We need a self-driving UV-C disinfection robot for supermarkets, clinics and schools. Staff now push a lamp trolley round at night, miss half the shelves and sometimes walk into the light. The robot should drive a mapped route through empty rooms and light shelves and walls as it passes. I want at least 0.7 mW/cm² from new lamps at 1 m, all the way round, at any height from 0.5 to 1.5 m. If anybody comes in, near or far, standing or crouching, the light must go out, and a computer fault must not be able to keep it on. There must be a stop button too.

It has to pass a 2 m high doorway, be no more than 650 mm wide and 850 mm long, and turn on the spot in a 1.2 m aisle. Keep it under 110 kg. It should reach at least 0.7 m/s between rooms, climb 5% ramps, keep driving over 10 mm dips and stand on a 10° tilt. It runs 2.5 hours on a charge and draws about 500 W. Indoors and dry, so IP20 is enough. If it dies, one person must be able to push it away, but it mustn't roll off on a ramp. Lamps and battery are changed on site with nothing tall taken down.

It charges on our existing dock: two sprung 6 mm pins, 80 mm apart, 96 mm above the floor, 29.2 V and up to 20 A, pushing back with about 100 N in all. We'll build 40 a year. We have our own machining, sheet-metal and welding shop, printers and an assembly hall, and regular suppliers for castings, mouldings, extrusions, springs, rubber, circuit boards, plating and powder coating.

# The design

**What the brief asks of the machine**

I plan on 90 kg, or 883 N. On a 5% ramp, accelerating at 0.3 m/s² with 2% rolling drag, the pull is 90 × (0.49 + 0.30 + 0.20) = 89 N. That is 45 N per driven wheel.

A tall light source over a small base also has to stay upright, and a bare UV lamp needs a cut-off that does not rely on the computer.

**Choices that set the layout**

| Question | Chosen | Rejected, and why |
|---|---|---|
| Light source | Ten upright 1.2 m, 36 W tubes in a 310 mm circle | Six give 0.52 mW/cm²; eight give 0.70, with nothing left for the loss in their sleeves |
| Drive line | Two wheels near mid-length, castors at the corners | Wheels 100 mm from the tail swing the nose corner through a 1.3 m circle |
| Wheel mounting | Sprung trailing arms, unsprung swivel castors | A rigid drive wheel between castors hangs free over a 10 mm dip |
| Obstacle scanning | Two 270° scanners at opposite corners | One leaves a quarter of the circle blind |
| Covers | Folded and rolled sheet | Moulds for panels this large don't suit 40 sets a year |

**Light all round**

A 36 W germicidal tube gives about 15 W of UV-C. I allow 10% for loss at the reflectors. The weakest heights are 0.5 and 1.5 m, near the tube ends. There, 1 m from the tower's axis, 150 × 0.9 / (2π² × 1.2 × 1) × 1.53 = 8.7 W/m², or 0.87 mW/cm². At 1 m from the tubes it is 150 × 0.9 / (2π² × 1.2 × 1.155) × 1.43 = 7.1 W/m², or 0.71.

Ten folded reflectors of polished 0.8 mm aluminium send the inward light back out. They screw to ten-sided flanges on a 160 × 3 mm aluminium column, which also carries the lamp leads. The tubes stand from 398 to 1,597 mm above the floor.

**Two tiers with a slot between them**

The battery and drives lie low, between a 5 mm bottom plate and a 2 mm floor. Most of the electronics stand on a tray above. The 52 mm gap between floor and tray is the scanners' view. The four posts and the cable duct that cross it all stand in each scanner's blind quarter. The wheel covers rise to 182 mm, so the scan plane must lie above them; the scanner windows reach 200 mm. Two depth cameras in a nose recess look for lower things ahead.

**Keeping the wheels on the floor**

Each arm is 170 mm from pin to axle, with a spring 80 mm from the pin. The spring has 4.5 mm wire, a 29.5 mm mean diameter and four working coils, so about 39.6 N/mm. Fitted 11 mm short, it gives 435 N, or 205 N at the wheel. The unit's own weight adds about 45 N, making 250 N.

In a 10 mm dip this falls to about 162 N, so the 45 N pull needs a friction coefficient of 0.28. Rubber stops hold the arm to 5°, or 15 mm at the wheel, each way. Reversing lifts the wheel by 80/170 of its pull, only 21 N.

**Torque, brakes and bearings**

| Item | Needed | Available |
|---|---|---|
| Wheel torque, 160 mm wheel | 45 N × 0.08 m = 3.6 N m | 6 N m steady, 15 N m peak |
| Speed | 0.7 m/s | 3,000 rpm / 30 = 100 rpm, 0.84 m/s |
| Holding on 5% | 883 × 0.05 / 2 × 0.08 = 1.8 N m | 0.4 N m brake × 30 = 12 N m |
| Castor load | 383 N shared by four | 75 kg each |

The axle runs in two 6004 bearings in its own housing, so the robot's weight does not load the gearbox. The tread stands almost over the outer bearing. The brakes close without power. A pull handle at the tail frees both through Bowden cables and locks with a turn. Left locked on a 5% ramp, it leaves 883 × (0.05 − 0.02) = 26 N to roll the robot away, so it must spring back when let go instead. At 303 mm above the floor nobody can hold it while pushing, so a push bar that hooks on at the tail must bring its pull up to hand height. The bar's hold on the tail and its linkage have to be worked out.

**Energy and the dock**

The lamps take 360 W / 0.85 = 424 W through ballasts and inverter. The computer takes 30 W, and I allow 45 W for drives, sensors, coils and fans: about 500 W. A 25.6 V, 60 Ah iron phosphate pack holds 1,536 Wh, and 2.5 hours uses 1,250 Wh of it.

The charging contacts have 28 mm heads, 80 mm apart and 96 mm up. They are the rearmost points of the robot. An ideal diode keeps them dead off the dock.

**Putting the light out**

A safety relay drives two contactors in series ahead of the ballasts; the computer can only ask for light. Four person detectors on the tower head watch the far field. The top plate hides what is near from them, so four more sit under the deck, facing ahead, behind and to both sides. Any detector, the stop button or a broken lead drops the lamps until a reset. Light then returns only after 60 s with nobody seen.

**How the pieces are made**

| Pieces | Material | Process and what it asks |
|---|---|---|
| Bottom plate | S355, 5 mm | Laser cut; thick enough to tap |
| Panel brackets | S235, 4 mm | Laser, bend, tap; 4 mm inside bends |
| Skirts, covers, tray | DC01, 1.5 to 2 mm | Laser; bends and rolled bows where needed |
| Slot floor, deck, lamp plates | Aluminium 5052, 2 to 4 mm | Laser; flat parts |
| Wheel arms, pivot brackets | Aluminium 6061 | Milled; bores in line |
| Bearing housings, wheels | Aluminium 6061 | Turned; bearing bore and spigot in one chucking |
| Axles | C45 | Turned, bearing journal ground |
| Deck frame | S235 tube, 25 × 25 × 2 mm | Sawn, drilled, welded |
| Wheel covers | PA12 | Powder printed; closed arch with no tool |
| Contacts | Brass C360 | Turned, nickel plated |

Gearmotors, brakes, encoders, castors, tyres, battery, lamps, ballasts, scanners, cameras, computer and safety relay are bought.

**Cables across the slot**

Seventeen cables cross in one 72 mm duct behind the column, gripped by a notched foam plug. Upper lamp leads, aerial leads and detector leads run down inside the column. Lamp leads have PTFE insulation. Each motor cable has a loop for the arm's swing. The upper covers carry fans and earth leads on long loops, so they can be laid aside.

**Building and servicing it**

1. Weld the bottom plate's brackets and fit castors, arms, drives and battery.
2. Add the slot floor with its scanners, then the loaded tray.
3. Fit frame, deck, column and reflectors, then the top plate and lamps.
4. Close the covers and skirts, then fit the cameras and the charging contacts.

A lamp comes out sideways after its two sealing rings are unscrewed and it is given a quarter turn. The battery slides out forward once the cameras, the nose skirt, one bracket and two stops are off. A drive unit lifts out with its two dowels and leaves sideways.

**Check against the brief**

| Target | Verdict |
|---|---|
| 650 × 850 mm, 2 m doorway | Met as drawn: 585 × 732 × 1,823 mm over screw heads, front detector, contacts and aerials; the contact edge must fit in the 32 mm left on each side, with the corner feet behind it |
| Turn in 1.2 m | Met: about 0.95 m circle as drawn, at most 0.95 + 2 × 0.032 × √2 = 1.04 m with the contact edge |
| Under 110 kg | Planned at 90 kg; the parts as drawn add up to nearer 100 kg, which would raise the loads here by about a tenth; to be weighed with the feet, contact edge and push bar added |
| 0.7 mW/cm² | 0.87 calculated at the weakest height for bare tubes; to be tested with their sleeves on. The buyer must say where the metre starts: if at the tubes, 0.71 is too little under sleeves and stronger tubes are needed |
| 2.5 h, about 500 W | Met on paper, 1,250 of 1,536 Wh, until the pack fades to 81% and must be changed; to be tested |
| 0.7 m/s, 5% ramp | Met: 0.84 m/s, and 3.6 of 6 N m |
| 10 mm dips | 162 N stays on the driven wheel; castors climbing out over a sharp edge to be tested |
| 10° tilt | Tips only at about 31°, with the centre of mass estimated 285 mm up and castors turned inward; nose downhill, the braked tyres need a friction coefficient of 0.36 to hold it, to be tested |
| Light out when anybody enters, stop button | Circuit independent of the computer, and the button on the deck stops lamps and drives; detector coverage to be tested, as well as false trips when warm or cold shelves pass the moving detectors |
| Pushed when dead, held on a ramp | Missed: the release handle frees it, but nothing holds it on a ramp while the handle is locked open; with the handle home, 12 N m per wheel does; pushing force to be tested |
| Lamps and battery on site | Met; the tower stays up |
| Dock, IP20 | Contacts match the pins, and the diode's 36 V, 40 A covers the supply; backing in against 100 N and 18 N of drag takes 59 N × 0.08 m = 4.7 of 6 N m per wheel, and a friction coefficient of 59 / (250 − 28) = 0.27; grip and enclosure to be tested |

These weak spots remain:

- A sideways push of about 883 × 0.17 / 1.5 = 100 N at 1.5 m can tip it. Fixed feet at the four corners, just off the floor, must catch it; their reach behind the pressed-in contact edge and their gap over dips and ramps have to be worked out and push-tested.
- Four unsprung castors can rock on an uneven floor. The tower's sway has to be worked out, and one pair hung on a pivoting beam if it is too much.
- Low objects behind or beside it lie under the scan plane, and there is no bumper. A pressure-sensitive edge round the skirts must stop the drives through the safety relay, yet leave the cameras their view and the charging contacts free to meet the dock; its section, its fixing and the speed that its give allows in reverse and in turns have to be worked out.
- The tubes have no guard, so a knock can break one. They are bought in 0.25 mm FEP sleeves, shrunk on over both caps, that hold the glass and mercury; 0.70 / 0.87 = 80% of the light has to get through, or 99% if the metre starts at the tubes.
- With a wheel hanging free, the brake's release ring clears the bottom plate by only about 2 mm. Another 2 × 80 / 170 = 1 mm of squeeze in the droop stop uses that up, so the plate needs an opening under the ring.

**Open points**

The model that follows has none of these yet, and all four hold up its release:

- corner feet
- contact edge
- self-closing brake handle with its push bar
- openings in the bottom plate under the brakes' release rings

design.py (build123d, millimetres) builds the pieces and their assembly, and ends with product, the parts list, where each made piece names the folder of its shop programs. Its other words: bodies: what moves as one, the first standing still; joins: how the copies of a body hold; joints: a tree, each at 0 in the pose drawn; stops: copies that meet at the end of a range; couples: gears, screws, belts and cables; rolls: how it runs on the floor; springs: their two ends; cables: drawn only; order: each copy with the way it comes from, and how far; show: about six seconds of the product at work; along: threaded on before the wire is fixed; yearly: how many are made in a year; spec: the ratings, loads, sizes and flows of such a product; drives: what moves each axis; tolerances: datums, sizes and fits that matter, by piece. Part 1 of 4:

FILE: design.py
import math

from build123d import *


# UV-C disinfection robot. The nose points to -y; the tower and the drive axle stand at y = 0.
# Of each pair, copy 1 is on the robot's right (-x) and copy 2 on its left (+x).
SIDES = (-1, 1)
UP, DOWN, FRONT, BACK = (0, 0, 1), (0, 0, -1), (0, -1, 0), (0, 1, 0)
FOOT = (Align.CENTER, Align.CENTER, Align.MIN)
HEAD = (Align.CENTER, Align.CENTER, Align.MAX)
CLEAR = {3: 3.4, 4: 4.5, 5: 5.5, 6: 6.6, 8: 9}  # clearance holes
PANEL_HOLE, CLINCH_HOLE, STANDOFF_HOLE = 5, 5.4, 4.2  # M4 into a welded bracket; self-clinching M4 nut and M3 standoff
PITCH = {3: 0.5, 4: 0.7, 5: 0.8, 6: 1, 8: 1.25}  # coarse threads
DOWEL, DOWEL_SLIP, DOWEL_FREE = 6, 6.1, 7  # ISO 2338 pin, and its holes in the piece that it locates and in one that it only passes

# ---- Outline of the base
HALF = 290  # half the width
NOSE, BOW_R, BOW_ANGLE = -400, 1700, 9  # the bowed front
TAIL, TAIL_CORNER = 320, 300
TAIL_KNEE, TAIL_R = 180, 900
WAIST, WAIST_END = 258, 230  # the upper tier is narrower between nose and tail
RECESS, RECESS_Y, RECESS_ANGLE = 58, -359, 2.6  # camera recess; the bow stops short of it
NOTCH_Y = -388  # the slot floor is cut back over the recess
SKIN, SHEET, PLATE, BASE_T = 1.5, 2, 4, 5  # panels, trays, plates and tapped brackets, bottom plate
SEAM = 0.6
DECK_LIP, PLATE_INSET = 2, 10

# ---- Heights
PLATE_Z, SKIRT_Z, SLOT = 27, 35, 52
POST_L, TUBE = 124, 25
PLATE_TOP = PLATE_Z + BASE_T
FLOOR_Z = PLATE_TOP + POST_L
FLOOR_TOP = FLOOR_Z + SHEET
TRAY_Z = FLOOR_TOP + SLOT
TRAY_TOP = TRAY_Z + SHEET
FRAME_Z = TRAY_TOP + POST_L
DECK_Z = FRAME_Z + TUBE
DECK_TOP = DECK_Z + PLATE
SKIRT_H = FLOOR_Z - SKIRT_Z - SEAM
COVER_H = DECK_Z - TRAY_Z - SEAM

# ---- Chassis
POST_X, POST_YS, POST_AF, POST_THREAD, POST_STUD = 150, (-205, 145), 17, 18, 14
POSTS = [(side * POST_X, y) for y in POST_YS for side in SIDES]
CASTOR_X, CASTOR_YS, CASTOR_WELL = 200, (-298, 224), 148  # a swivelling wheel sweeps 136
CASTORS = [(side * CASTOR_X, y) for y in CASTOR_YS for side in SIDES]
BRIDGE_SPAN, BRIDGE_W, CASTOR_STUD = CASTOR_WELL, 90, (8, 18)
SKIRT_SEAMS, SKIRT_ROWS, SKIRT_EDGE = (-215, 115), (55, 135), 12
SKIRT_BRACKET_W, SKIRT_BRACKET_LIP, SKIRT_BRACKET_HOLE = 48, 34, 22
END_ROWS = (72, 120)
END_BRACKET_W, END_BRACKET_H, END_BRACKET_FOOT, END_BRACKET_HOLE, END_BRACKET_PITCH = 32, 102, 30, 21, 16
COVER_ROWS, COVER_BRACKET_W, COVER_BRACKET_LIP, COVER_BRACKET_HOLE = (235, 338), 30, 24, 15
COVER_BRACKETS = [(HALF, -300), (WAIST, -208), (WAIST, 208), (HALF, 265)]  # outer face of the panel, y
SKIRT_STAY_ANGLES, COVER_STAY_ANGLE, COVER_STAY_Y = (4.7, 2), 3, 115  # stays back the long panels: round the bow and the tail's knee, and in the waist
RAIL_YS, CROSS_Y, TUBE_WALL, TUBE_R, KEY_HOLE = (-340, 315.5), 115, 2, 3, 16
CROSS_YS = (-CROSS_Y, CROSS_Y, RAIL_YS[1] - TUBE / 2)  # two carry the tower, the last backs the tail cover
SEAT_W, SEAT_T, TOWER_DOWEL_ANGLES = 240, 8, (30, 150)  # two dowels let the tower on in one way only
DUCT_Y, DUCT_D, DUCT_SPIGOT, DUCT_BORE, DUCT_REACH = 131, 72, 66, 61, 4
DUCT_L, DUCT_HOLE = SLOT - SEAM, DUCT_SPIGOT + SEAM
DUCT_CIRCLE, PLUG_D, PLUG_T, PLUG_GRIP = 52, 63, 10, 0.5
# The cables round the bore, clockwise from the back: diameter, and the heights at which each turns off below and above
DUCT_LEADS = {"left release": (4, 84, 302), "left brake": (4, 68, 308), "drives": (7, 118, 288), "dock plus": (5, 122, 274), "battery minus": (7, 70, 264),
              "battery plus": (7, 134, 314), "left camera": (4, 58, 330), "front scan": (5, 132, 308), "front field": (4, 54, 244), "rear field": (4, 108, 252),
              "torque off": (4, 110, 254), "bus": (4, 98, 314), "right brake": (4, 112, 326), "rear scan": (5, 122, 308), "right camera": (4, 110, 314),
              "dock minus": (5, 138, 318), "right release": (4, 86, 320)}

# ---- Drive units
WHEEL_D, WHEEL_W, WHEEL_X, TREAD = 160, 40, 240, 10
AXLE_Z = WHEEL_D / 2
RATIO = 30
ARM_X, ARM_T, ARM_L, ARM_H, ARM_BOSS, ARM_FILLET, ARM_SWING = 195, 40, 170, 30, 84, 10, 5  # a long arm turns little of the tyre's pull into lift
PILOT, BOLT_CIRCLE, ARM_THREAD = 50, 70, 12  # face of a 60 mm planetary gearbox
ARM_MOUTH = 3.5  # clears the gearbox's pilot: its shaft centres it in the axle before its screws are tightened
BEARING_BORE, BEARING_OD, BEARING_W, BEARING_GAP = 20, 42, 12, 16  # 6004
HOUSING_SPIGOT, HOUSING_FLANGE, HOUSING_NOSE, HOUSING_L, HOUSING_LIP, HOUSING_MOUTH = 14, 8, 54, 34, 2, 36
BEARINGS_L = 2 * BEARING_W + BEARING_GAP
SHOULDER = HOUSING_L - HOUSING_LIP - BEARINGS_L  # of the axle, from the arm's outer face
END_PLAY = 0.3
AXLE_HEAD, AXLE_HEAD_L, AXLE_SOCKET, AXLE_KEYWAY, AXLE_RELIEF, AXLE_THREAD = 26, 26, 23, 19.5, 6, 17
HUB_SPACER, HUB_L, HUB_D, SPACER_D = 4, 24, 38, 26
RIM_T, HUB_FLARE, WEB_HOLE, WEB_CIRCLE, WASHER_D, WASHER_HOLE, GLUE_LINE = 5, 4, 24, 88, 30, 8.5, 0.05
AXLE_L = BEARINGS_L + HUB_SPACER + HUB_L - 0.5
JOURNAL, WHEEL_SEAT = BEARING_BORE + 0.01, BEARING_BORE - 0.03  # k6, and a sliding fit
WHEEL_KEY, SHAFT_KEY, ROTOR_KEY = (6, 20, 3.5, 2.8), (5, 16, 3, 2.3), (2, 8, 1.2, 1)  # DIN 6885: width, length, depth in shaft and hub
WHEEL_KEY_Z, SHAFT_KEY_Z = BEARINGS_L + HUB_SPACER + 11.5, 17
GEAR_D, GEAR_L, GEAR_FLANGE, GEAR_FLANGE_T, GEAR_SHAFT, GEAR_SHAFT_L = 60, 56, 62, 8, 14, 28
MOTOR_L, MOTOR_SHAFT, ENCODER_L, ENCODER_FLANGE, MOTOR_PLUG_Z = 66, 8, 14, 3, -104
MOTOR_END = -GEAR_L - MOTOR_L
BRAKE_Z = MOTOR_END - SHEET  # behind the friction plate
PIN_D, PIN_PLAY, PIN_END = 12, 0.04, 2.5
FORK_W, FORK_GAP, FORK_L, FORK_BASE, FORK_CHAMFER, FORK_LEAD_IN, FORK_TONGUE = 62, 42.4, 36, 12, 8, 1, 94
FORK_H = AXLE_Z - PLATE_TOP + ARM_H / 2
FORK_ROWS, FORK_DOWEL_L = (-8, 52), 16
FORK_HOLES, FORK_DOWELS = [(side * 13, y) for y in FORK_ROWS for side in SIDES], [(0, y) for y in FORK_ROWS]
PIN_L = FORK_W + 2 * (0.2 + 1.1 + PIN_END)
SPRING_ARM, SPRING_D, SPRING_WIRE, SPRING_COILS, SPRING_FITTED, SPRING_FREE = 80, 34, 4.5, 4, 46, 57
POCKET_D, POCKET_DEEP, ROD_SLOT = 36, 5, (19, 13)  # the rod stays free in its slot to twice the arm's swing
SPRING_Y, SPRING_Z = SPRING_ARM - ARM_L, AXLE_Z + ARM_H / 2 - POCKET_DEEP
CAP_D, CAP_T, CAP_SPIGOT, CAP_SPIGOT_L = 38, 4, 24, 4
ROD_D, ROD_STUDS, ROD_FLATS, ROD_FLATS_L = 10, (11, 19), 8, 10
ROD_Z = PLATE_TOP + FORK_BASE
ROD_L = SPRING_Z + SPRING_FITTED - CAP_SPIGOT_L - ROD_Z
STOP_D, STOP_BORE, BUMP_L = 22, 9.7, 34
DROOP_D, DROOP_L = 28, 15  # 70 Shore A; squeezed, it holds the hanging arm with the gearmotor clear of the bottom plate
WELL_L, WELL_BOSS, WELL_INNER = 160, 72, 164  # opening in the bottom plate
ARCH_R, ARCH_Z, ARCH_W, ARCH_WALL, ARCH_EAR = 85, 95, 48, 2, 70  # wheel cover
LEVER_R, LEVER_Z, LEVER_T, LEVER_W, LEVER_RING, LEVER_REST, LEVER_SWING = 38, 22, 3, 8, (62, 53), 27, 15  # the brake's hand release: a ring on ball ramps

# ---- Sensors
CAMERA_L, CAMERA_W, CAMERA_PITCH = 90, 25, 45
CAMERA_Z, CAMERA_TOE, MOUNT_FLAT, MOUNT_WING, MOUNT_SEAT = 93, 25, 22, 36, 22
CAMERA_LEAD, CAMERA_LEAD_X = 14, 45  # passes a USB-C plug
WINDOW_Z, WINDOW_D, WINDOW_PITCH = 253, 16, 30
SENSOR_Y, SENSOR_BRACKET_W, SENSOR_BRACKET_H, SENSOR_BRACKET_FOOT = -397, 90, 56, 24  # behind the three windows
SIDE_DETECTOR_Z, SIDE_WINDOW, REAR_DETECTOR_AT = 320, 18, (0, 262)  # under the deck, out of the lamps' light
SCANNERS = [(212, -320, 45), (-212, 245, 225)]  # x, y, the way its back faces
SCANNER_W, SCANNER_H, SCANNER_CONE, SCANNER_HOOD, SCANNER_HOLE = 60, 42, (56, 42), 44, 60
SCANNER_PITCH, SCANNER_DROP, SCANNER_BRACKET_H, SCANNER_BRACKET_LIP, SCANNER_BRACKET_HOLE = 44, 24, 36, 24, 15
SCANNER_SOCKET, SCANNER_SOCKET_X, SCANNER_SLOT = 10, 7, (28, 14)
SCANNER_COVER, SCANNER_COVER_HOLE = ((-57, -36), (76, 57)), 58  # corners; it shuts the notch by which a scanner slides out
STOP_Y, STOP_PLATE_D, STOP_PLATE_T = -310, 48, 1

# ---- Electrics
BATTERY, BATTERY_Y, BATTERY_POLE, BATTERY_POLE_Z, BATTERY_PLAY = (230, 270, 112), -188, 84, 134, 0.5
BATTERY_DATA, HANDLE, HANDLE_BAR, HANDLE_Z = (-100, 118), (96, 28, 10), 6, 120  # x and z of the data socket; the handle on its front
TAPE, TAPE_X = (20, 320, 0.5), 102  # the battery slides out on two strips
BATTERY_Z = PLATE_TOP + TAPE[2]
CHOCK_X, CHOCK_W, CHOCK_H, CHOCK_FOOT, CHOCK_HOLE, CHOCK_PITCH, CHOCK_SLOT = 70, 40, 24, 26, 16, 22, 8  # battery stops
STRAP_YS, STRAP_W, STRAP_FOOT, STRAP_HOLE = (-220, -100), 25, 138, 129
STRAP_TOP = BATTERY_Z + BATTERY[2] + BATTERY_PLAY + SHEET
CLIP_RISE, CLIP_FOOT = 5.8, 1.8  # P-clip: height of the cable's axis, and of both legs
LEAD_X, LEAD_CLIP_YS, MOTOR_CLIP_Y = 132, (-160, 10), 150  # the battery's leads hang under the slot floor
BLOCK, CONTACT_X, CONTACT_D, CONTACT_T, CONTACT_STUD, CONTACT_WINDOW = (124, 70, 6), 40, 28, 3, 21, (26, 38)
CONTACT_Z = sum(END_ROWS) / 2
# Flanged units: place, size of the case, pitch of the screws
FUSE = ((104, 105), (30, 64, 26), (0, 78))
DRIVER = ((0, 240), (140, 86, 34), (154, 60))
COMPUTER = ((-75, -285), (140, 110, 52), (154, 80))
INVERTER = ((0, 216), (240, 96, 62), (254, 70))
BALLASTS = [((-85, y), (252, 30, 28), (266, 0)) for y in range(-60, 81, 35)]  # one screw each, just inside the right waist panel
COMB_X, COMB_L, COMB_H, COMB_NOTCH = 44, 196, 14, (30.8, 2.5)  # takes their other flanges
DIN_Y, DIN_L, DIN_W, DIN_H, DIN_PITCH = -146, 450, 35, 7.5, 430
DIN_D, DIN_STEP, DIN_ROWS, DIN_WAY = 86, 44, (20, 36), 10  # depth of a rail unit, height of its shoulders, rows and pitch of its terminals
BREAKER, FUSE_BLOCK = (-186, 36, 68), (168, 72, 62)  # x, width, height; each lies just inside a waist panel
CONTACTORS = [(x, 36, 66) for x in (-147, -108)]  # in series, ahead of the ballasts
RELAY, REGULATOR, CONVERTER, EARTH_BLOCK, DIODE = (-53, 68, 94), (0, 32, 90), (35, 32, 90), (74, 40, 50), (113, 32, 62)
BOARD, BOARD_AT, BOARD_PITCH, BOARD_LIFT = (130, 84, 1.6), (150, -295), (120, 74), 10
BOARD_Z = TRAY_TOP + BOARD_LIFT
SOCKETS = {"supply": (-44, 34), "safety": (-28, 34), "right brake": (-15, 34), "left brake": (-2, 34), "right fan": (11, 34),
           "left fan": (24, 34), "inverter": (37, 34), "computer": (26, -34), "driver": (41, -34)}
FAN_Z, SCREEN_T, VENT_W, VENT_PITCH = 285, 1.5, 6, 10
PANEL_Y, PANEL_W, PANEL_H, PANEL_ROW = 296, 180, 123, 303  # the switch panel stands on the tray, sunk behind a window in the tail cover
TAIL_WINDOW, TAIL_WINDOW_Z = (172, 90), 285
ISOLATOR_AT, ISOLATOR_PITCH, ISOLATOR_HOLE = (-58, PANEL_ROW), 40, 42  # x, z on the panel
PORT_AT, PORT_PITCH, PORT_HOLE = (-8, PANEL_ROW), 34, 24.4
RESET_AT, RELEASE_AT = (24, PANEL_ROW), (60, PANEL_ROW)
RELEASE_BARREL, RELEASE_THREAD, RELEASE_DEEP, RELEASE_TRAVEL, RELEASE_PITCH = 20, 14, 46, 10, 9  # the pull handle that frees both brakes
EARTH_AT, EARTH_Z, WAIST_EARTH_Y, TAIL_EARTH_ANGLE = (130, 20), 310, 160, 4  # the tray's stud; height and places of the covers' studs

# ---- Tower
LAMPS, RING_R, LOBE_R = 10, 155, 23
LAMP_D, LAMP_L, LAMP_PIN, LAMP_PIN_L, LAMP_PIN_PITCH, LAMP_PLAY = 26.5, 1199.4, 2.4, 7, 12.7, 0.8  # T8 tube in its 0.25 mm sleeve, G13 cap
HOLDER_D, LOWER_HOLDER, UPPER_HOLDER = 36, 28, 15
HOLDER_PITCH, HOLDER_FLOOR = 26, 4.6
GLAND_D, GLAND_L, GLAND_THREAD = 44, 22, 7
RING_TOP = DECK_TOP + PLATE
LAMP_Z = RING_TOP + LOWER_HOLDER + LAMP_PLAY
TOP_Z = LAMP_Z + LAMP_L + LAMP_PLAY + UPPER_HOLDER
TOP_TOP = TOP_Z + PLATE
MIRROR_R, MIRROR_FLAT, MIRROR_WING, MIRROR_ANGLE, MIRROR_T = 121, 16, 41, 40, 0.8
MIRROR_Z, MIRROR_TOP, MIRROR_SLOT = RING_TOP + 0.5, TOP_Z - 1, 6
COLUMN_D, COLUMN_WALL, FLANGE_BORE, FLANGE_T, FLANGE_THREAD = 160, 3, 140, 8, 8
TOWER_BOLTS, TOWER_CIRCLE, TOWER_WAY = 6, 200, 100
PILLAR_L, PILLAR_R, PILLAR_ANGLES = 40, 108, (0, 72, 108, 180, 252, 288)
COLUMN_Z, COLUMN_TOP = RING_TOP + FLANGE_T, TOP_Z - PILLAR_L - FLANGE_T
COLUMN_L = COLUMN_TOP - COLUMN_Z
LOWER_LEAD_Z, UPPER_LEAD_Z, LEAD_HOLE, COLUMN_HOLE, COLUMN_HOLE_Z = RING_TOP + 19, TOP_Z - 8, 8, 20, RING_TOP + 22
MIRROR_ROWS = (COLUMN_Z - FLANGE_T / 2, COLUMN_TOP + FLANGE_T / 2)
HEAD_Y, HEAD_D, HEAD_H = -70, 68, 58
HEAD_BORE, HEAD_ROOF, HEAD_CIRCLE, HEAD_WAY, HEAD_THREAD = 48, 8, 58, 30, 10
DETECTOR_Z, DETECTOR_D, DETECTOR_PITCH, DETECTOR_ANGLES = 32, 12, 1, (45, 135, 225, 315)  # these watch the far field
BEACON_D, BEACON_H, SOUNDER_D, SOUNDER_H = 62, 20, 40, 26
BEACON_STEM, BEACON_HOLE = 20, 20.5  # M20 panel stem
AERIAL_X, AERIAL_Y, AERIAL_L, AERIAL_D, AERIAL_STUD = 97, -65, 206, 13, 10

# ---- Catalogue units
CASTOR_D = 75  # wheel diameter
CASTOR_W = 25  # tread width
CASTOR_H = 100  # total height, floor to plate top
CASTOR_PL = 77  # plate length
CASTOR_PW = 67  # plate width
CASTOR_PT = 2.5  # plate thickness
CASTOR_HX = 61.5  # bolt holes apart, along the plate's length
CASTOR_HY = 51.5  # bolt holes apart, along its width
CASTOR_HOLE = 8.2  # bolt hole
CASTOR_OFF = 30  # axle behind the swivel axis
CASTOR_HUB = 32  # hub length, between the fork's legs
CASTOR_AXLE = 8  # axle bolt
CASTOR_T = 2.5  # fork sheet thickness
CASTOR_RACE = 50  # diameter of the swivel bearing
CASTOR_RH = 9  # height of the swivel bearing
STOP_BUTTON_D = 22  # threaded body in the hole
STOP_BUTTON_COLLAR = 29.5  # collar diameter
STOP_BUTTON_COLLAR_H = 11  # collar height
STOP_BUTTON_HEAD = 40  # mushroom head diameter
STOP_BUTTON_HEAD_H = 19  # head height
STOP_BUTTON_RISE = 39  # head's top above the panel, without a key
STOP_BUTTON_TRAVEL = 5  # travel to the latch
STOP_BUTTON_KEY_D = 0  # lock barrel in the head, 0 for twist release
STOP_BUTTON_PANEL = 2  # panel thickness that it is drawn for
STOP_BUTTON_MAX_PANEL = 5  # thickest panel
STOP_BUTTON_NUT = 29  # fixing ring diameter
STOP_BUTTON_NUT_H = 6  # fixing ring height
STOP_BUTTON_DEEP = 47  # depth behind the panel's front, without solder tabs
STOP_BUTTON_BLOCK_W = 10  # width of one contact block
STOP_BUTTON_BLOCK_L = 38  # length of the contact blocks
STOP_BUTTON_BLOCKS = 2  # contact blocks side by side
STOP_BUTTON_SCREW = 5.5  # head of a terminal screw, turned from behind (0: solder tabs)
STOP_BUTTON_TERM_W = 0  # solder tab's width (0: screw terminals)
STOP_BUTTON_TERM_T = 0  # solder tab's thickness
STOP_BUTTON_TERM_L = 0  # solder tab's length
RESET_BARREL = 16  # barrel thread, major diameter
RESET_HEAD = 18  # head diameter
RESET_HEAD_H = 2  # head height
RESET_BUTTON = 12  # button diameter
RESET_RAISE = 0.3  # how far the button stands above the head
RESET_TRAVEL = 2.5  # button travel
RESET_THREAD_L = 15  # threaded length behind the panel's front
RESET_DEPTH = 26  # depth behind the panel's front, without the tabs
RESET_TABS = [[-4.0, 0], [0, 0], [4.0, 0]]  # tabs' places, x and y
RESET_TAB_L = 7  # tab length
RESET_NUT = 18  # nut across flats
RESET_PANEL = 2  # panel thickness for which the nut is drawn
RESET_RING = []  # diameter of the light ring, on lit sizes
BRAKE_OD = 56  # coil body's diameter
BRAKE_L = 29  # length from the mounting face
BRAKE_PCD = 48  # circle of the three mounting screws
BRAKE_HOLE = 3.2  # hole for a mounting screw
BRAKE_SLEEVE = 5.5  # diameter of the spacer sleeves round the screws
BRAKE_FLANGE = 0  # thickness of the steel flange on z = 0; 0 if the disc rubs on the machine's own face
BRAKE_DISC = 5  # friction disc's thickness
BRAKE_PLATE = 3  # armature plate's thickness
BRAKE_GAP = 0.15  # air gap when braked
BRAKE_BORE = 8  # hub's bore, H7
BRAKE_KEY = 2  # keyway's width
BRAKE_KH = 1  # keyway's depth in the hub
BRAKE_HUB = 14  # hub's outer diameter
BRAKE_HL = 10  # hub's length
BRAKE_WIRE = 1.3  # lead's outer diameter
FAN_S = 80  # side of the square frame
FAN_T = 25  # depth of the frame
FAN_P = 71.5  # pitch of the four screw holes
FAN_HOLE = 4.3  # screw hole
FAN_FL = 4  # thickness of each of the two flanges
FAN_BORE = 76.4  # air duct's inner diameter
FAN_HUB = 35  # rotor hub's diameter
FAN_BLADES = 7  # blades
FAN_ARMS = 4  # struts that hold the motor
FAN_ARM = 3  # depth of the struts
FAN_WIRE = 1.4  # lead's outer diameter
BUSH_BORE = 12  # shaft diameter
BUSH_OD = 14  # housing bore
BUSH_L = 12  # length in all, flange included
BUSH_FLANGE = 20  # flange diameter
BUSH_T = 1  # flange thickness
BUSH_CH = 0.8  # length of the lead-in outside
BORE_CLIP_T = 1.75  # ring thickness
BORE_CLIP_LUG = 5.9  # height of the lugs, across the ring
BORE_CLIP_B = 4.1  # ring's width opposite the gap
BORE_CLIP_HOLE = 2.5  # plier holes
BORE_CLIP_GROOVE = 44.5  # groove diameter
BORE_CLIP_GAP = 7.1  # gap between the lugs, fitted
PIN_CLIP_T = 1  # ring thickness
PIN_CLIP_LUG = 3.3  # height of the lugs, across the ring
PIN_CLIP_B = 1.8  # ring's width opposite the gap
PIN_CLIP_HOLE = 1.7  # plier holes
PIN_CLIP_WIDE = 3.4  # width of a lug, along the ring
PIN_CLIP_GROOVE = 11.5  # groove diameter
PIN_CLIP_GAP = 3.3  # gap between the lugs, fitted
CLIP_D = 7  # diameter of the cable, pipe or hose that it holds
CLIP_W = 12  # width of the steel band
CLIP_T = 0.8  # thickness of the band
CLIP_LINER = 1.5  # thickness of the rubber under the band
CLIP_BEND = 1.5  # inner radius of the upper leg's bend
CLIP_HOLE = 5.3  # screw hole
CLIP_HX = 12.0  # from the bundle's axis to the screw
CLIP_END = 18.0  # from the bundle's axis to the legs' end
CLIP_RUN = 4.36  # straight rubber on the lower leg
CLIP_ARC = 278  # how far the rubber goes round the loop
CLIP_WIDE = 14.4  # width over the rubber
STUD_M = 4  # thread, major diameter
STUD_PITCH = 0.7  # thread pitch
STUD_L = 12  # length from the sheet, flange included
STUD_FLANGE = 5.5  # flange diameter
STUD_H = 1  # flange thickness, 0.7 to 1.4


def sin(degrees):
    return math.sin(math.radians(degrees))


def cos(degrees):
    return math.cos(math.radians(degrees))


def seat(at, way=UP, x=None):
    """A place whose z axis points along way."""
    return Location(Plane(at, x_dir=x, z_dir=way))


def pattern(at, pitch):
    """The corners of a rectangle about a point; two points if one pitch is 0."""
    return sorted({(at[0] + i * pitch[0] / 2, at[1] + j * pitch[1] / 2) for i in SIDES for j in SIDES})


def holes(places, d, depth=None):
    with Locations(*places):
        Hole(d / 2, depth)


def blind_threads(places, m, depth):
    """Tapped holes, drilled three pitches deeper than the thread."""
    holes(places, m, depth)
    holes(places, round(m - PITCH[m], 1), depth + 3 * PITCH[m])


def folded(points, radii, thickness, plane=Plane.XY):
    """The edge of a folded sheet, which lies left of the line through the points; radii are inside ones."""
    legs = [Vector(b) - Vector(a) for a, b in zip(points, points[1:])]
    along = [r + thickness * (a.cross(b).Z > 0) for r, a, b in zip(radii, legs, legs[1:])]
    with BuildSketch(plane) as edge:
        with BuildLine():
            FilletPolyline(*points, radius=along)
            offset(amount=thickness, side=Side.LEFT)
        make_face()
    return edge.sketch


def turned(*points):
    """Half a section about z, from (radius, z) points."""
    with BuildSketch(Plane.XZ) as half:
        with BuildLine():
            Polyline(*points, close=True)
        make_face()
    return half.sketch


def both_sides(half):
    """A line from right to left, from its left half."""
    return [(-x, y) for x, y in reversed(half) if x] + half


def bow_y(x, angle):
    """On the tangent that leaves the bow at that angle."""
    return NOSE + BOW_R - (BOW_R - x * sin(angle)) / cos(angle)


NOSE_CORNER = (HALF, bow_y(HALF, BOW_ANGLE))
NOSE_POINT = (0, bow_y(0, BOW_ANGLE))
TAIL_LINE = [(HALF, TAIL_CORNER), (TAIL_KNEE, TAIL), (-TAIL_KNEE, TAIL), (-HALF, TAIL_CORNER)]


def plan(grow=0, waist=None):
    """The outline of the base, grown all round; waist is half the width and half the length of the narrow part."""
    with BuildSketch() as outline:
        with BuildLine():
            FilletPolyline(*both_sides([NOSE_POINT, NOSE_CORNER]), *TAIL_LINE, radius=[0, BOW_R, 0, 0, TAIL_R, TAIL_R, 0], close=True)
        make_face()
        if grow:
            offset(amount=grow, kind=Kind.INTERSECTION)
        if waist:
            with Locations(*[(side * (waist[0] + HALF), 0) for side in SIDES]):
                Rectangle(2 * HALF, 2 * waist[1], mode=Mode.SUBTRACT)
        fillet([v for v in outline.vertices() if abs(abs(v.X) - HALF - grow) < 0.01], 2 * SKIN)
    return outline.sketch


def behind_bow(angle):
    """Just inside the bowed front; x points outward."""
    return Location((0, NOSE + BOW_R, 0), angle - 90) * Pos(BOW_R - SKIN - SEAM, 0)


def behind_knee(side, angle):
    """Just inside a rounded knee of the tail; x points outward."""
    flat = TAIL_KNEE - TAIL_R * math.tan(math.atan2(TAIL - TAIL_CORNER, HALF - TAIL_KNEE) / 2)
    return Location((side * flat, TAIL - TAIL_R, 0), 90 - side * angle) * Pos(TAIL_R - SKIN - SEAM, 0)


def in_plan(places, *points):
    return [tuple((place * Pos(*p)).position)[:2] for place in places for p in points]


# Places that several pieces share
LAMP_TURNS = [Rot(0, 0, 360 / LAMPS * k) for k in range(LAMPS)]  # the first lamp stands straight ahead
TOWER_HOLES = [polar(TOWER_CIRCLE / 2, 360 / TOWER_BOLTS * k) for k in range(TOWER_BOLTS)]
TOWER_DOWELS = [polar(TOWER_CIRCLE / 2, angle) for angle in TOWER_DOWEL_ANGLES]
HOLDER_HOLES = [turn * Pos(side * HOLDER_PITCH / 2, -RING_R) for turn in LAMP_TURNS for side in SIDES]
PILLARS = [polar(PILLAR_R, angle) for angle in PILLAR_ANGLES]
HEAD_HOLES = [polar(HEAD_CIRCLE / 2, angle) for angle in (0, 90, 180, 270)]
GEAR_HOLES = [polar(BOLT_CIRCLE / 2, angle) for angle in (45, 135, 225, 315)]
FORK_SCREWS, FORK_PINS = ([(side * ARM_X + x, y - ARM_L) for side in SIDES for x, y in points] for points in (FORK_HOLES, FORK_DOWELS))
STRAP_SCREWS = [(side * STRAP_HOLE, y) for y in STRAP_YS for side in SIDES]
CHOCKS = [Location((side * CHOCK_X, BATTERY_Y + end * BATTERY[1] / 2, 0), 90 - 90 * end) for end in (1, -1) for side in SIDES]  # behind the battery, then ahead of it
CHOCK_HOLES = pattern((0, CHOCK_HOLE), (CHOCK_PITCH, 0))
CHOCK_SCREWS = in_plan(CHOCKS, *CHOCK_HOLES)
LEAD_CLIPS = [Location((side * LEAD_X, y, 0), 90 + 90 * side) * Rot(0, 180, 0) for y in LEAD_CLIP_YS for side in SIDES]
MOTOR_CLIPS = [Location((side * (ARM_X - ARM_T / 2 + MOTOR_PLUG_Z), MOTOR_CLIP_Y, 0), 90 + 90 * side) for side in SIDES]
LEAD_CLIP_SCREWS, MOTOR_CLIP_SCREWS = in_plan(LEAD_CLIPS, (CLIP_HX, 0)), in_plan(MOTOR_CLIPS, (CLIP_HX, 0))
SKIRT_STAYS = [behind_bow(side * SKIRT_STAY_ANGLES[0]) for side in SIDES] + [behind_knee(side, SKIRT_STAY_ANGLES[1]) for side in SIDES]
DETECTOR_STAYS, WAIST_STAYS = ([Location((side * (WAIST - SKIN - SEAM), side * end * COVER_STAY_Y, 0), 90 - 90 * side) for side in SIDES] for end in (-1, 1))
COVER_STAYS = [behind_bow(side * COVER_STAY_ANGLE) for side in SIDES] + WAIST_STAYS
END_YS = (RECESS_Y + SKIN, TAIL - SKIN)  # the webs of the end brackets
END_SCREWS = [p for y, way in zip(END_YS, (1, -1)) for p in pattern((0, y + way * END_BRACKET_HOLE), (END_BRACKET_PITCH, 0))]
LOWER_UNIT_SCREWS = [p for at, _, pitch in (FUSE, DRIVER) for p in pattern(at, pitch)]
UPPER_UNIT_SCREWS = [p for at, _, pitch in (COMPUTER, INVERTER) for p in pattern(at, pitch)] + [pattern(at, pitch)[0] for at, _, pitch in BALLASTS]
DIN_SCREWS = pattern((0, DIN_Y), (DIN_PITCH, 0))
BOARD_SCREWS = pattern(BOARD_AT, BOARD_PITCH)
TRAY_SCREWS = UPPER_UNIT_SCREWS + DIN_SCREWS
FLOOR_SCREWS = [(side * (HALF - SKIN - SKIRT_BRACKET_HOLE), y) for y in SKIRT_SEAMS for side in SIDES] + in_plan(SKIRT_STAYS, (-SKIRT_BRACKET_HOLE, 0))
ARCH_SCREWS = pattern((0, 0), (2 * WHEEL_X, 2 * ARCH_EAR))
SCANNER_AT = [Location((x, y, 0), angle) for x, y, angle in SCANNERS]  # its back is toward its own +y
SCANNER_WAYS = [Location((x, y, 0), 0 if x > 0 else 180) for x, y, _ in SCANNERS]  # x points to the nearer side
SCANNER_HOLES = pattern((0, SCANNER_W / 2 + SCANNER_BRACKET_HOLE), (SCANNER_PITCH, 0))
SCANNER_SCREWS = in_plan(SCANNER_AT, *SCANNER_HOLES)
DECK_SCREWS = [(side * (x - SKIN - COVER_BRACKET_HOLE), y) for x, y in COVER_BRACKETS for side in SIDES] + in_plan(COVER_STAYS + DETECTOR_STAYS, (-COVER_BRACKET_HOLE, 0))
WINGS = [Location((side * MOUNT_FLAT, 0, 0), -side * CAMERA_TOE) * seat((side * MOUNT_SEAT, 0, 0), FRONT, UP) for side in SIDES]  # behind each camera
CAMERA_HOLES = pattern((0, 0), (CAMERA_PITCH, 0))



def make_bottom_plate():
    with BuildPart() as plate:
        with BuildSketch() as blank:
            add(plan(-PLATE_INSET))
            with Locations(*CASTORS):
                Circle(CASTOR_WELL / 2, mode=Mode.SUBTRACT)
            for side in SIDES:  # wells for the wheels and the arms' bosses
                with Locations((side * (ARM_X + ARM_T / 2 + HALF / 2), 0)):
                    RectangleRounded(HALF, WELL_L, PLATE, mode=Mode.SUBTRACT)
                with Locations((side * (WELL_INNER + HALF / 2), 0)):
                    RectangleRounded(HALF, WELL_BOSS, PLATE, mode=Mode.SUBTRACT)
        extrude(amount=BASE_T)
        holes(POSTS, CLEAR[8])
        holes(FORK_SCREWS, CLEAR[6])
        holes(FORK_PINS, DOWEL_SLIP)
        holes(STRAP_SCREWS + CHOCK_SCREWS + END_SCREWS + LOWER_UNIT_SCREWS, 4)
        holes(MOTOR_CLIP_SCREWS, 5)
    return plate.part


def make_castor_bridge():
    x, z = BRIDGE_SPAN / 2, CASTOR_H - PLATE_TOP
    with BuildPart() as bridge:
        extrude(folded(both_sides([(x, z), (x, 0)]), [PLATE] * 2, PLATE, Plane.XZ), BRIDGE_W / 2, both=True)
        holes(pattern((0, 0), (CASTOR_HY, CASTOR_HX)), CASTOR_STUD[0])  # clinched studs: a castor is changed from below
    return bridge.part


def channel(height, width, lip, screw):
    """An upright C with its back on x = 0 and its lips toward -x; the upper lip is tapped."""
    with BuildPart() as bracket:
        extrude(folded([(-lip, 0), (0, 0), (0, height), (-lip, height)], [PLATE] * 2, PLATE, Plane.XZ), width / 2, both=True)
        holes([(-screw, 0, height)], 4, PLATE)
    return bracket.part


def make_skirt_bracket():
    with BuildPart() as bracket:
        add(channel(POST_L, SKIRT_BRACKET_W, SKIRT_BRACKET_LIP, SKIRT_BRACKET_HOLE))
        holes([seat((0, side * SKIRT_EDGE, z - PLATE_TOP), (1, 0, 0)) for z in SKIRT_ROWS for side in SIDES], 4, PLATE)
    return bracket.part


def make_skirt_stay():
    return channel(POST_L, COVER_BRACKET_W, SKIRT_BRACKET_LIP, SKIRT_BRACKET_HOLE)


def angle_bracket(foot, height, width, t=SHEET):
    """An L with its back on y = 0 and its foot on z = 0, toward +y."""
    with BuildPart() as bracket:
        extrude(folded([(0, height), (0, 0), (foot, 0)], [t], t, Plane.YZ), width / 2, both=True)
    return bracket.part


def make_end_bracket():
    with BuildPart() as bracket:
        add(angle_bracket(END_BRACKET_FOOT, END_BRACKET_H, END_BRACKET_W, PLATE))
        holes(pattern((0, END_BRACKET_HOLE), (END_BRACKET_PITCH, 0)), CLEAR[4])
        holes([seat((0, 0, z - PLATE_TOP), FRONT) for z in END_ROWS], 4)
    return bracket.part


def make_battery_stop():
    with BuildPart() as stop:
        add(angle_bracket(CHOCK_FOOT, CHOCK_H, CHOCK_W))
        with BuildSketch():  # it is pushed against the case before the screws are tightened
            with Locations(*CHOCK_HOLES):
                SlotOverall(CHOCK_SLOT, CLEAR[4], rotation=90)
        extrude(amount=SHEET, mode=Mode.SUBTRACT)
    return stop.part


def make_battery_strap():
    x, z = BATTERY[0] / 2 + BATTERY_PLAY + SHEET, STRAP_TOP - PLATE_TOP
    with BuildPart() as strap:
        extrude(folded(both_sides([(x - SHEET, z - SHEET), (x - SHEET, 0), (STRAP_FOOT, 0)]), [SHEET] * 4, SHEET, Plane.XZ), STRAP_W / 2, both=True)
        holes(pattern((0, 0), (2 * STRAP_HOLE, 0)), CLEAR[4])
    return strap.part


def hexagon(length):
    """Hexagon bar with its corners turned off at both ends."""
    r = POST_AF / 2
    with BuildPart() as bar:
        with BuildSketch():
            RegularPolygon(r, 6, major_radius=False)
        extrude(amount=length)
        revolve(turned((0, 0), (r - 0.5, 0), (r + 2, 2.5), (r + 2, length - 2.5), (r - 0.5, length), (0, length)), Axis.Z, mode=Mode.INTERSECT)
    return bar.part


def make_post():
    with BuildPart() as post:
        add(hexagon(POST_L))
        blind_threads([seat((0, 0, 0), DOWN), seat((0, 0, POST_L))], 8, POST_THREAD)
    return post.part


RELIEF_L, RELIEF = 2, 0.9  # run-out of a turned thread: length, depth


def stud(m, length):
    """A turned thread on z = 0, with its run-out and chamfer."""
    r = m / 2
    with BuildPart() as end:
        revolve(turned((0, 0), (r - RELIEF, 0), (r - RELIEF, RELIEF_L), (r, RELIEF_L), (r, length - RELIEF), (r - RELIEF, length), (0, length)), Axis.Z)
    return end.part


def make_slot_post():
    with BuildPart() as post:
        add(hexagon(SLOT))
        with Locations(seat((0, 0, 0), DOWN), seat((0, 0, SLOT))):
            add(stud(8, POST_STUD))
    return post.part


def make_slot_floor():
    with BuildPart() as floor:
        with BuildSketch():
            add(plan())
            with Locations((0, NOTCH_Y)):
                Trapezoid(2 * RECESS + 12, 16, 56, align=(Align.CENTER, Align.MAX), mode=Mode.SUBTRACT)
            with Locations(*[(side * WHEEL_X, 0) for side in SIDES]):
                RectangleRounded(ARCH_W, 2 * math.sqrt(ARCH_R**2 - (FLOOR_Z - ARCH_Z) ** 2), SHEET, mode=Mode.SUBTRACT)
        extrude(amount=SHEET)
        holes(SCANNER_AT, SCANNER_HOLE)
        with Locations(*SCANNER_WAYS):
            Box(HALF, SCANNER_HOLE, SHEET, align=(Align.MIN, Align.CENTER, Align.MIN), mode=Mode.SUBTRACT)
        holes([(0, DUCT_Y)], DUCT_HOLE)
        holes(POSTS, CLEAR[8])
        holes(FLOOR_SCREWS, PANEL_HOLE)
        holes(SCANNER_SCREWS, CLEAR[4])
        holes(LEAD_CLIP_SCREWS, CLEAR[5])
        holes(ARCH_SCREWS, CLINCH_HOLE)
    return floor.part


def make_wheel_cover():
    axis = Location((0, 0, ARCH_Z - FLOOR_TOP), (0, 90, 0))
    with BuildPart() as cover:
        with Locations(axis):
            Cylinder(ARCH_R + ARCH_WALL, ARCH_W + 2 * ARCH_WALL)
        fillet(cover.edges().filter_by(GeomType.CIRCLE), ARCH_WALL)
        split(bisect_by=Plane.XY)
        with BuildSketch():
            RectangleRounded(ARCH_W + 12, 2 * ARCH_EAR + 16, 8)
        extrude(amount=ARCH_WALL)
        with Locations(axis):
            Cylinder(ARCH_R, ARCH_W, mode=Mode.SUBTRACT)
        holes(pattern((0, 0), (0, 2 * ARCH_EAR)), CLEAR[4])
    return cover.part


def make_scanner_bracket():
    with BuildPart() as bracket:
        add(angle_bracket(SCANNER_BRACKET_LIP, SCANNER_BRACKET_H, SCANNER_W))
        holes(pattern((0, SCANNER_BRACKET_HOLE), (SCANNER_PITCH, 0)), CLINCH_HOLE)
        face = seat((0, 0, SCANNER_DROP - SKIN), FRONT, (1, 0, 0))  # the cover lies between its lip and the floor
        holes([face * Pos(side * SCANNER_PITCH / 2, 0) for side in SIDES], CLEAR[3], SHEET)
        with BuildSketch(Plane(face)):
            SlotOverall(*SCANNER_SLOT)
        extrude(amount=-SHEET, mode=Mode.SUBTRACT)
    return bracket.part


def make_scanner_cover():
    (x0, y0), (x1, y1) = SCANNER_COVER
    with BuildPart() as cover:
        with BuildSketch():
            with Locations(((x0 + x1) / 2, (y0 + y1) / 2)):
                RectangleRounded(x1 - x0, y1 - y0, 3)
        extrude(amount=SKIN)
        holes([(0, 0)], SCANNER_COVER_HOLE)
        holes(in_plan([Rot(0, 0, SCANNERS[0][2])], *SCANNER_HOLES), CLEAR[4])
    return cover.part


def make_harness_duct():
    with BuildPart() as duct:
        Cylinder(DUCT_D / 2, DUCT_L, align=FOOT)
        with Locations((0, 0, DUCT_L / 2)):
            Cylinder(DUCT_SPIGOT / 2, DUCT_L + 2 * DUCT_REACH)
        holes([(0, 0)], DUCT_BORE)
        ends = duct.edges().group_by(Axis.Z)
        chamfer(ends[0] + ends[-1], 0.5)
    return duct.part


def duct_angle(name):
    return 90 - 360 / len(DUCT_LEADS) * list(DUCT_LEADS).index(name)


def make_duct_plug():
    """Grips each cable in a notch, and shuts the duct to fingers and dust."""
    with BuildPart() as plug:
        with BuildSketch():
            Circle(PLUG_D / 2)
            for name, (d, _, _) in DUCT_LEADS.items():
                with Locations(Rot(0, 0, duct_angle(name)) * Pos(DUCT_CIRCLE, 0)):
                    SlotCenterToCenter(DUCT_CIRCLE, d - PLUG_GRIP, mode=Mode.SUBTRACT)
        extrude(amount=PLUG_T)
    return plug.part


# ======== Panels; z = 0 is the lower edge

def side_holes(x, ys, rows):
    holes([seat((side * x, y, z), (side, 0, 0)) for side in SIDES for y in ys for z in rows], PANEL_HOLE, 2 * SKIN)


SKIRT_HOLES = [z - SKIRT_Z for z in SKIRT_ROWS]
COVER_HOLES = [z - TRAY_Z for z in COVER_ROWS]


def make_nose_skirt():
    knee_r = BOW_R / cos((BOW_ANGLE - RECESS_ANGLE) / 2)
    knee_x = knee_r * sin((BOW_ANGLE + RECESS_ANGLE) / 2)
    half = [(RECESS, RECESS_Y), (RECESS, bow_y(RECESS, RECESS_ANGLE)), (knee_x, bow_y(knee_x, BOW_ANGLE)), NOSE_CORNER, (HALF, SKIRT_SEAMS[0] - SEAM)]
    radii = [SKIN, SKIN, BOW_R - SKIN, SKIN]
    with BuildPart() as skirt:
        extrude(folded(both_sides(half), radii[::-1] + radii, SKIN), SKIRT_H, dir=UP)
        side_holes(HALF, [SKIRT_SEAMS[0] - SKIRT_EDGE], SKIRT_HOLES)
        holes([seat((0, RECESS_Y, z - SKIRT_Z), FRONT) for z in END_ROWS], PANEL_HOLE, SKIN)
        holes([seat((side * CAMERA_LEAD_X, RECESS_Y, CAMERA_Z - SKIRT_Z), FRONT) for side in SIDES], CAMERA_LEAD, SKIN)
    return skirt.part


def tail_panel(start, height):
    with BuildPart() as panel:
        extrude(folded([(HALF, start), *TAIL_LINE, (-HALF, start)], [SKIN, TAIL_R - SKIN, TAIL_R - SKIN, SKIN], SKIN), height, dir=UP)
    return panel.part


def make_tail_skirt():
    with BuildPart() as skirt:
        add(tail_panel(SKIRT_SEAMS[1] + SEAM, SKIRT_H))
        side_holes(HALF, [SKIRT_SEAMS[1] + SKIRT_EDGE], SKIRT_HOLES)
        holes([seat((0, TAIL, z - SKIRT_Z), BACK) for z in END_ROWS], PANEL_HOLE)
        width, height = CONTACT_WINDOW
        with BuildSketch(Plane.XZ.offset(-TAIL)):  # the contacts pass with their lugs on
            with Locations(*pattern((0, CONTACT_Z - SKIRT_Z + (height - width) / 2), (2 * CONTACT_X, 0))):
                SlotOverall(height, width, rotation=90)
        extrude(amount=SKIN, mode=Mode.SUBTRACT)
    return skirt.part


def make_side_skirt():
    length = SKIRT_SEAMS[1] - SKIRT_SEAMS[0]
    with BuildPart() as skirt:
        Box(length - 2 * SEAM, SKIRT_H, SHEET, align=(Align.CENTER, Align.MIN, Align.MIN))
        holes([(side * (length / 2 - SKIRT_EDGE), z) for z in SKIRT_HOLES for side in SIDES], PANEL_HOLE)
    return skirt.part


def make_camera_mount():
    tip = (MOUNT_FLAT + MOUNT_WING * cos(CAMERA_TOE), -MOUNT_WING * sin(CAMERA_TOE))
    with BuildPart() as mount:
        extrude(folded(both_sides([(MOUNT_FLAT, 0), tip])[::-1], [SHEET] * 2, SHEET), CAMERA_L / 2, both=True)
        holes([seat((0, 0, z - CAMERA_Z), FRONT) for z in END_ROWS], CLEAR[4])
        holes([wing * Pos(*p) for wing in WINGS for p in CAMERA_HOLES], CLEAR[3], SHEET)
        holes(WINGS, CAMERA_LEAD, SHEET)
    return mount.part


def make_contact_block():
    with BuildPart() as block:
        with BuildSketch():
            RectangleRounded(*BLOCK[:2], 8)
        extrude(amount=BLOCK[2])
        holes(pattern((0, 0), (2 * CONTACT_X, 0)), CLEAR[6])
        holes([(0, z - CONTACT_Z) for z in END_ROWS], CLEAR[4])
    return block.part


def make_charging_contact():
    with BuildPart() as contact:
        Cylinder(CONTACT_D / 2, CONTACT_T, align=FOOT)
        chamfer(contact.edges().sort_by(Axis.Z)[-1], 1)
        with Locations(seat((0, 0, 0), DOWN)):
            add(stud(6, CONTACT_STUD))
    return contact.part


def make_nose_cover():
    with BuildPart() as cover:
        extrude(folded(both_sides([NOSE_POINT, NOSE_CORNER, (HALF, -WAIST_END - SEAM)]), [SKIN, BOW_R - SKIN, SKIN], SKIN), COVER_H, dir=UP)
        side_holes(HALF, [COVER_BRACKETS[0][1]], COVER_HOLES)
        turns = [math.degrees(k * WINDOW_PITCH / BOW_R) for k in (-1, 0, 1)]
        holes([Location((0, NOSE + BOW_R, WINDOW_Z - TRAY_Z), turn) * seat((0, -BOW_R, 0), FRONT) for turn in turns], WINDOW_D, 2 * SKIN)
    return cover.part


def on_tail(at, y=TAIL):
    """A place on the outside of the tail's flat, or of the switch panel; its x points to -x."""
    return seat((at[0], y, at[1]), BACK, (-1, 0, 0))


def make_tail_cover():
    with BuildPart() as cover:
        add(tail_panel(WAIST_END + SEAM, COVER_H))
        side_holes(HALF, [COVER_BRACKETS[-1][1]], COVER_HOLES)
        with BuildSketch(Plane(on_tail((0, TAIL_WINDOW_Z - TRAY_Z)))):
            RectangleRounded(*TAIL_WINDOW, 6)
        extrude(amount=-SKIN, mode=Mode.SUBTRACT)
    return cover.part


def make_waist_panel():
    x = WAIST - SKIN
    face = seat((WAIST, 0, FAN_Z - TRAY_Z), (1, 0, 0), BACK)
    with BuildPart() as panel:
        extrude(folded([(HALF, WAIST_END), (x, WAIST_END), (x, -WAIST_END), (HALF, -WAIST_END)], [SKIN] * 2, SKIN), COVER_H, dir=UP)
        holes([seat((WAIST, y, z), (1, 0, 0)) for _, y in COVER_BRACKETS[1:3] for z in COVER_HOLES], PANEL_HOLE)
        holes([face * Pos(*p) for p in FAN_HOLES], CLEAR[4])
        holes([seat((WAIST, -COVER_STAY_Y, SIDE_DETECTOR_Z - TRAY_Z), (1, 0, 0))], SIDE_WINDOW)
        with BuildSketch(Plane(face)):  # grille
            for k in range(-3, 4):
                with Locations((k * VENT_PITCH, 0)):
                    SlotOverall(round(2 * math.sqrt((FAN_BORE / 2) ** 2 - (k * VENT_PITCH) ** 2)) - 4, VENT_W, rotation=90)
        extrude(amount=-SKIN, mode=Mode.SUBTRACT)
    return panel.part


# ======== Upper tier

def make_upper_tray():
    inset = SKIN + SEAM
    with BuildPart() as tray:
        extrude(plan(-inset, (WAIST - inset, WAIST_END + SEAM)), SHEET)
        holes([(0, DUCT_Y)], DUCT_HOLE)
        holes(POSTS, CLEAR[8])
        holes(TRAY_SCREWS, CLINCH_HOLE)
        holes(BOARD_SCREWS, STANDOFF_HOLE)
    return tray.part


def make_cover_stay():
    return channel(DECK_Z - TRAY_TOP, COVER_BRACKET_W, COVER_BRACKET_LIP, COVER_BRACKET_HOLE)


def make_cover_bracket():
    with BuildPart() as bracket:
        add(make_cover_stay())
        holes([seat((0, 0, z - TRAY_TOP), (1, 0, 0)) for z in COVER_ROWS], 4, PLATE)
    return bracket.part


def make_detector_stay():
    with BuildPart() as stay:
        add(make_cover_stay())
        holes([seat((0, 0, SIDE_DETECTOR_Z - TRAY_TOP), (1, 0, 0))], DETECTOR_D, PLATE)
    return stay.part


NOSE_SENSORS = [seat((k * WINDOW_PITCH, 0, WINDOW_Z - TRAY_TOP), FRONT) for k in (-1, 0, 1)]


def make_sensor_bracket():
    with BuildPart() as bracket:
        add(angle_bracket(SENSOR_BRACKET_FOOT, SENSOR_BRACKET_H, SENSOR_BRACKET_W, PLATE))
        holes(NOSE_SENSORS, DETECTOR_D, PLATE)
    return bracket.part


def make_ballast_comb():
    """It stands on its edge; x runs across the ballasts and y is up."""
    ys = [at[1] for at, _, _ in BALLASTS]
    with BuildPart() as comb:
        with BuildSketch():
            with Locations(((ys[0] + ys[-1]) / 2, 0)):
                Rectangle(COMB_L, COMB_H, align=(Align.CENTER, Align.MIN))
            with Locations(*[(y, 0) for y in ys]):
                Rectangle(*COMB_NOTCH, align=(Align.CENTER, Align.MIN), mode=Mode.SUBTRACT)
        extrude(amount=PLATE)
    return comb.part


ISOLATOR_HOLES = pattern((0, 0), (ISOLATOR_PITCH, ISOLATOR_PITCH))
PORT_HOLES = pattern((0, 0), (0, PORT_PITCH))
ISOLATOR_ON, PORT_ON, RESET_ON, RELEASE_ON, REAR_DETECTOR = (on_tail(at, PANEL_Y) for at in (ISOLATOR_AT, PORT_AT, RESET_AT, RELEASE_AT, REAR_DETECTOR_AT))

def make_switch_panel():
    x, back, down = PANEL_W / 2, TAIL - SKIN - SEAM, Pos(0, 0, -TRAY_TOP)
    with BuildPart() as panel:
        extrude(folded([(x, back), (x, PANEL_Y), (-x, PANEL_Y), (-x, back)], [SKIN] * 2, SKIN), PANEL_H, dir=UP)
        holes([down * ISOLATOR_ON], ISOLATOR_HOLE)
        holes([down * ISOLATOR_ON * Pos(*p) for p in ISOLATOR_HOLES], CLEAR[4])
        holes([down * PORT_ON], PORT_HOLE)
        holes([down * PORT_ON * Pos(*p) for p in PORT_HOLES], CLEAR[3])
        for place, barrel in ((RESET_ON, RESET_BARREL), (RELEASE_ON, RELEASE_BARREL), (REAR_DETECTOR, DETECTOR_D)):
            holes([down * place], barrel + 0.4)
    return panel.part


def make_control_board():
    with BuildPart() as board:
        with BuildSketch():
            Rectangle(*BOARD[:2])
        extrude(amount=BOARD[2])
        holes(pattern((0, 0), BOARD_PITCH), 3.2)
    return board.part


def square_tube(start, end):
    with BuildPart() as tube:
        with BuildSketch(Plane.XZ.offset(-start)):
            RectangleRounded(TUBE, TUBE, TUBE_R)
            RectangleRounded(TUBE - 2 * TUBE_WALL, TUBE - 2 * TUBE_WALL, TUBE_R - TUBE_WALL, mode=Mode.SUBTRACT)
        extrude(amount=start - end)
    return tube.part


def make_frame_rail():
    with BuildPart() as rail:
        add(square_tube(*RAIL_YS))
        holes([(0, y) for y in POST_YS], CLEAR[8])
        holes([(0, y, TUBE / 2) for y in POST_YS], KEY_HOLE, TUBE / 2)  # the screw's head passes the upper wall
    return rail.part


CROSS_L = 2 * POST_X - TUBE


def make_frame_cross_tube():
    return square_tube(-CROSS_L / 2, CROSS_L / 2)


def make_tower_seat():
    with BuildPart() as plate:
        with BuildSketch():
            RectangleRounded(SEAT_W, 2 * CROSS_Y - TUBE, SEAT_T)
        extrude(amount=SEAT_T)
        holes([(0, 0)], TOWER_WAY)
        holes(TOWER_HOLES, 8)
        holes(TOWER_DOWELS, DOWEL)
    return plate.part


SINK_D = 9.2  # for an ISO 10642 M4 head


def make_deck():
    with BuildPart() as deck:
        extrude(plan(DECK_LIP, (WAIST + DECK_LIP, WAIST_END - SKIN - DECK_LIP)), PLATE)
        holes([(0, STOP_Y)], STOP_BUTTON_D + 0.3)
        holes([(0, 0)], TOWER_WAY)
        holes(TOWER_HOLES, CLEAR[8])
        holes(TOWER_DOWELS, DOWEL_FREE)
        with Locations(*[(x, y, PLATE) for x, y in DECK_SCREWS]):
            CounterSinkHole(CLEAR[4] / 2, SINK_D / 2, counter_sink_angle=90)
    return deck.part


# ======== Wheel arms and axles

def make_pivot_bracket():
    with BuildPart() as bracket:
        with BuildSketch(Plane.YZ) as cheek:
            Rectangle(FORK_L, FORK_H, align=(Align.CENTER, Align.MIN))
            chamfer(cheek.vertices().group_by(Axis.Y)[-1], FORK_CHAMFER)
        extrude(amount=FORK_W / 2, both=True)
        with Locations((0, 0, FORK_BASE)):
            Box(FORK_GAP, FORK_L, FORK_H, align=FOOT, mode=Mode.SUBTRACT)
        with BuildSketch(Plane.XZ):  # leads the arm in between the cheeks
            with Locations((0, FORK_H)):
                Trapezoid(FORK_GAP + 2 * FORK_LEAD_IN, FORK_LEAD_IN, 45, rotation=180, align=(Align.CENTER, Align.MIN))
        extrude(amount=FORK_L / 2, both=True, mode=Mode.SUBTRACT)
        with BuildSketch() as base:  # the tongue carries the spring rod
            Rectangle(FORK_W, FORK_L)
            Rectangle(FORK_GAP, FORK_TONGUE, align=(Align.CENTER, Align.MIN))
            fillet([v for v in base.vertices() if abs(abs(v.X) - FORK_GAP / 2) < 0.01], ARM_FILLET - 1)
        extrude(amount=FORK_BASE)
        holes([seat((0, 0, AXLE_Z - PLATE_TOP), (1, 0, 0))], PIN_D)
        holes(FORK_HOLES, 6)
        holes(FORK_DOWELS, DOWEL)
        holes([(0, SPRING_ARM)], 8)
    return bracket.part


PIN_GROOVE_W = 1.1  # DIN 471
PIN_GROOVE_Z = PIN_L / 2 - PIN_END - PIN_GROOVE_W


def make_pivot_pin():
    with BuildPart() as pin:
        Cylinder((PIN_D - PIN_PLAY) / 2, PIN_L)
        chamfer(pin.edges().filter_by(GeomType.CIRCLE), 0.8)
        with BuildSketch(Plane.XY.offset(PIN_GROOVE_Z), Plane.XY.offset(-PIN_GROOVE_Z - PIN_GROOVE_W)):
            Circle(PIN_D)
            Circle(PIN_CLIP_GROOVE / 2, mode=Mode.SUBTRACT)
        extrude(amount=PIN_GROOVE_W, mode=Mode.SUBTRACT)
    return pin.part


LEAD_IN = 0.5


def make_wheel_arm():
    """The axle lies along z, the pivot at -x, and +y is up."""
    with BuildPart() as arm:
        with BuildSketch() as side:
            Circle(ARM_BOSS / 2)
            with Locations((-ARM_L / 2, 0)):
                SlotCenterToCenter(ARM_L, ARM_H)
            fillet([v for v in side.vertices() if -ARM_BOSS / 2 < v.X < 0 and abs(abs(v.Y) - ARM_H / 2) < 0.01], ARM_FILLET)
        extrude(amount=ARM_T / 2, both=True)
        holes([(0, 0)], PILOT)
        holes([(-ARM_L, 0)], BUSH_OD)
        for bore, width in ((PILOT, ARM_MOUTH), (BUSH_OD, LEAD_IN)):
            chamfer(arm.edges().filter_by(GeomType.CIRCLE).filter_by(lambda e: e.is_closed and abs(e.radius - bore / 2) < 0.01), width)
        holes(GEAR_HOLES, 5 - PITCH[5])
        holes([seat((x, y, side * ARM_T / 2), (0, 0, side)) for x, y in GEAR_HOLES for side in SIDES], 5, ARM_THREAD)
        pocket = seat((SPRING_Y, ARM_H / 2, 0), BACK, (1, 0, 0))
        holes([pocket], POCKET_D, POCKET_DEEP)
        with BuildSketch(Plane(pocket)):
            SlotOverall(*ROD_SLOT)
        extrude(amount=-ARM_H, mode=Mode.SUBTRACT)
    return arm.part


CLIP_GROOVE_W = 1.85  # DIN 472
CLIP_GROOVE_Z = SHOULDER - END_PLAY - CLIP_GROOVE_W
SPIGOT_D = PILOT - 0.03


def make_axle_housing():
    bore, back, c = BEARING_OD / 2, -HOUSING_SPIGOT, LEAD_IN
    with BuildPart() as housing:
        revolve(turned((bore + c, back), (SPIGOT_D / 2 - c, back), (SPIGOT_D / 2, back + c), (SPIGOT_D / 2, 0), (ARM_BOSS / 2, 0), (ARM_BOSS / 2, HOUSING_FLANGE),
                       (HOUSING_NOSE / 2, HOUSING_FLANGE), (HOUSING_NOSE / 2, HOUSING_L - 1), (HOUSING_NOSE / 2 - 1, HOUSING_L), (HOUSING_MOUTH / 2, HOUSING_L),
                       (HOUSING_MOUTH / 2, HOUSING_L - HOUSING_LIP), (bore, HOUSING_L - HOUSING_LIP), (bore, back + c)), Axis.Z)
        with Locations((0, 0, CLIP_GROOVE_Z)):
            Cylinder(BORE_CLIP_GROOVE / 2, CLIP_GROOVE_W, align=FOOT, mode=Mode.SUBTRACT)
        holes(GEAR_HOLES, CLEAR[5])
    return housing.part


def key_seat(key, shaft, z):
    """The place of a key on a shaft along z, on its +x side."""
    return seat((shaft / 2 - key[2], 0, z), (1, 0, 0), UP)
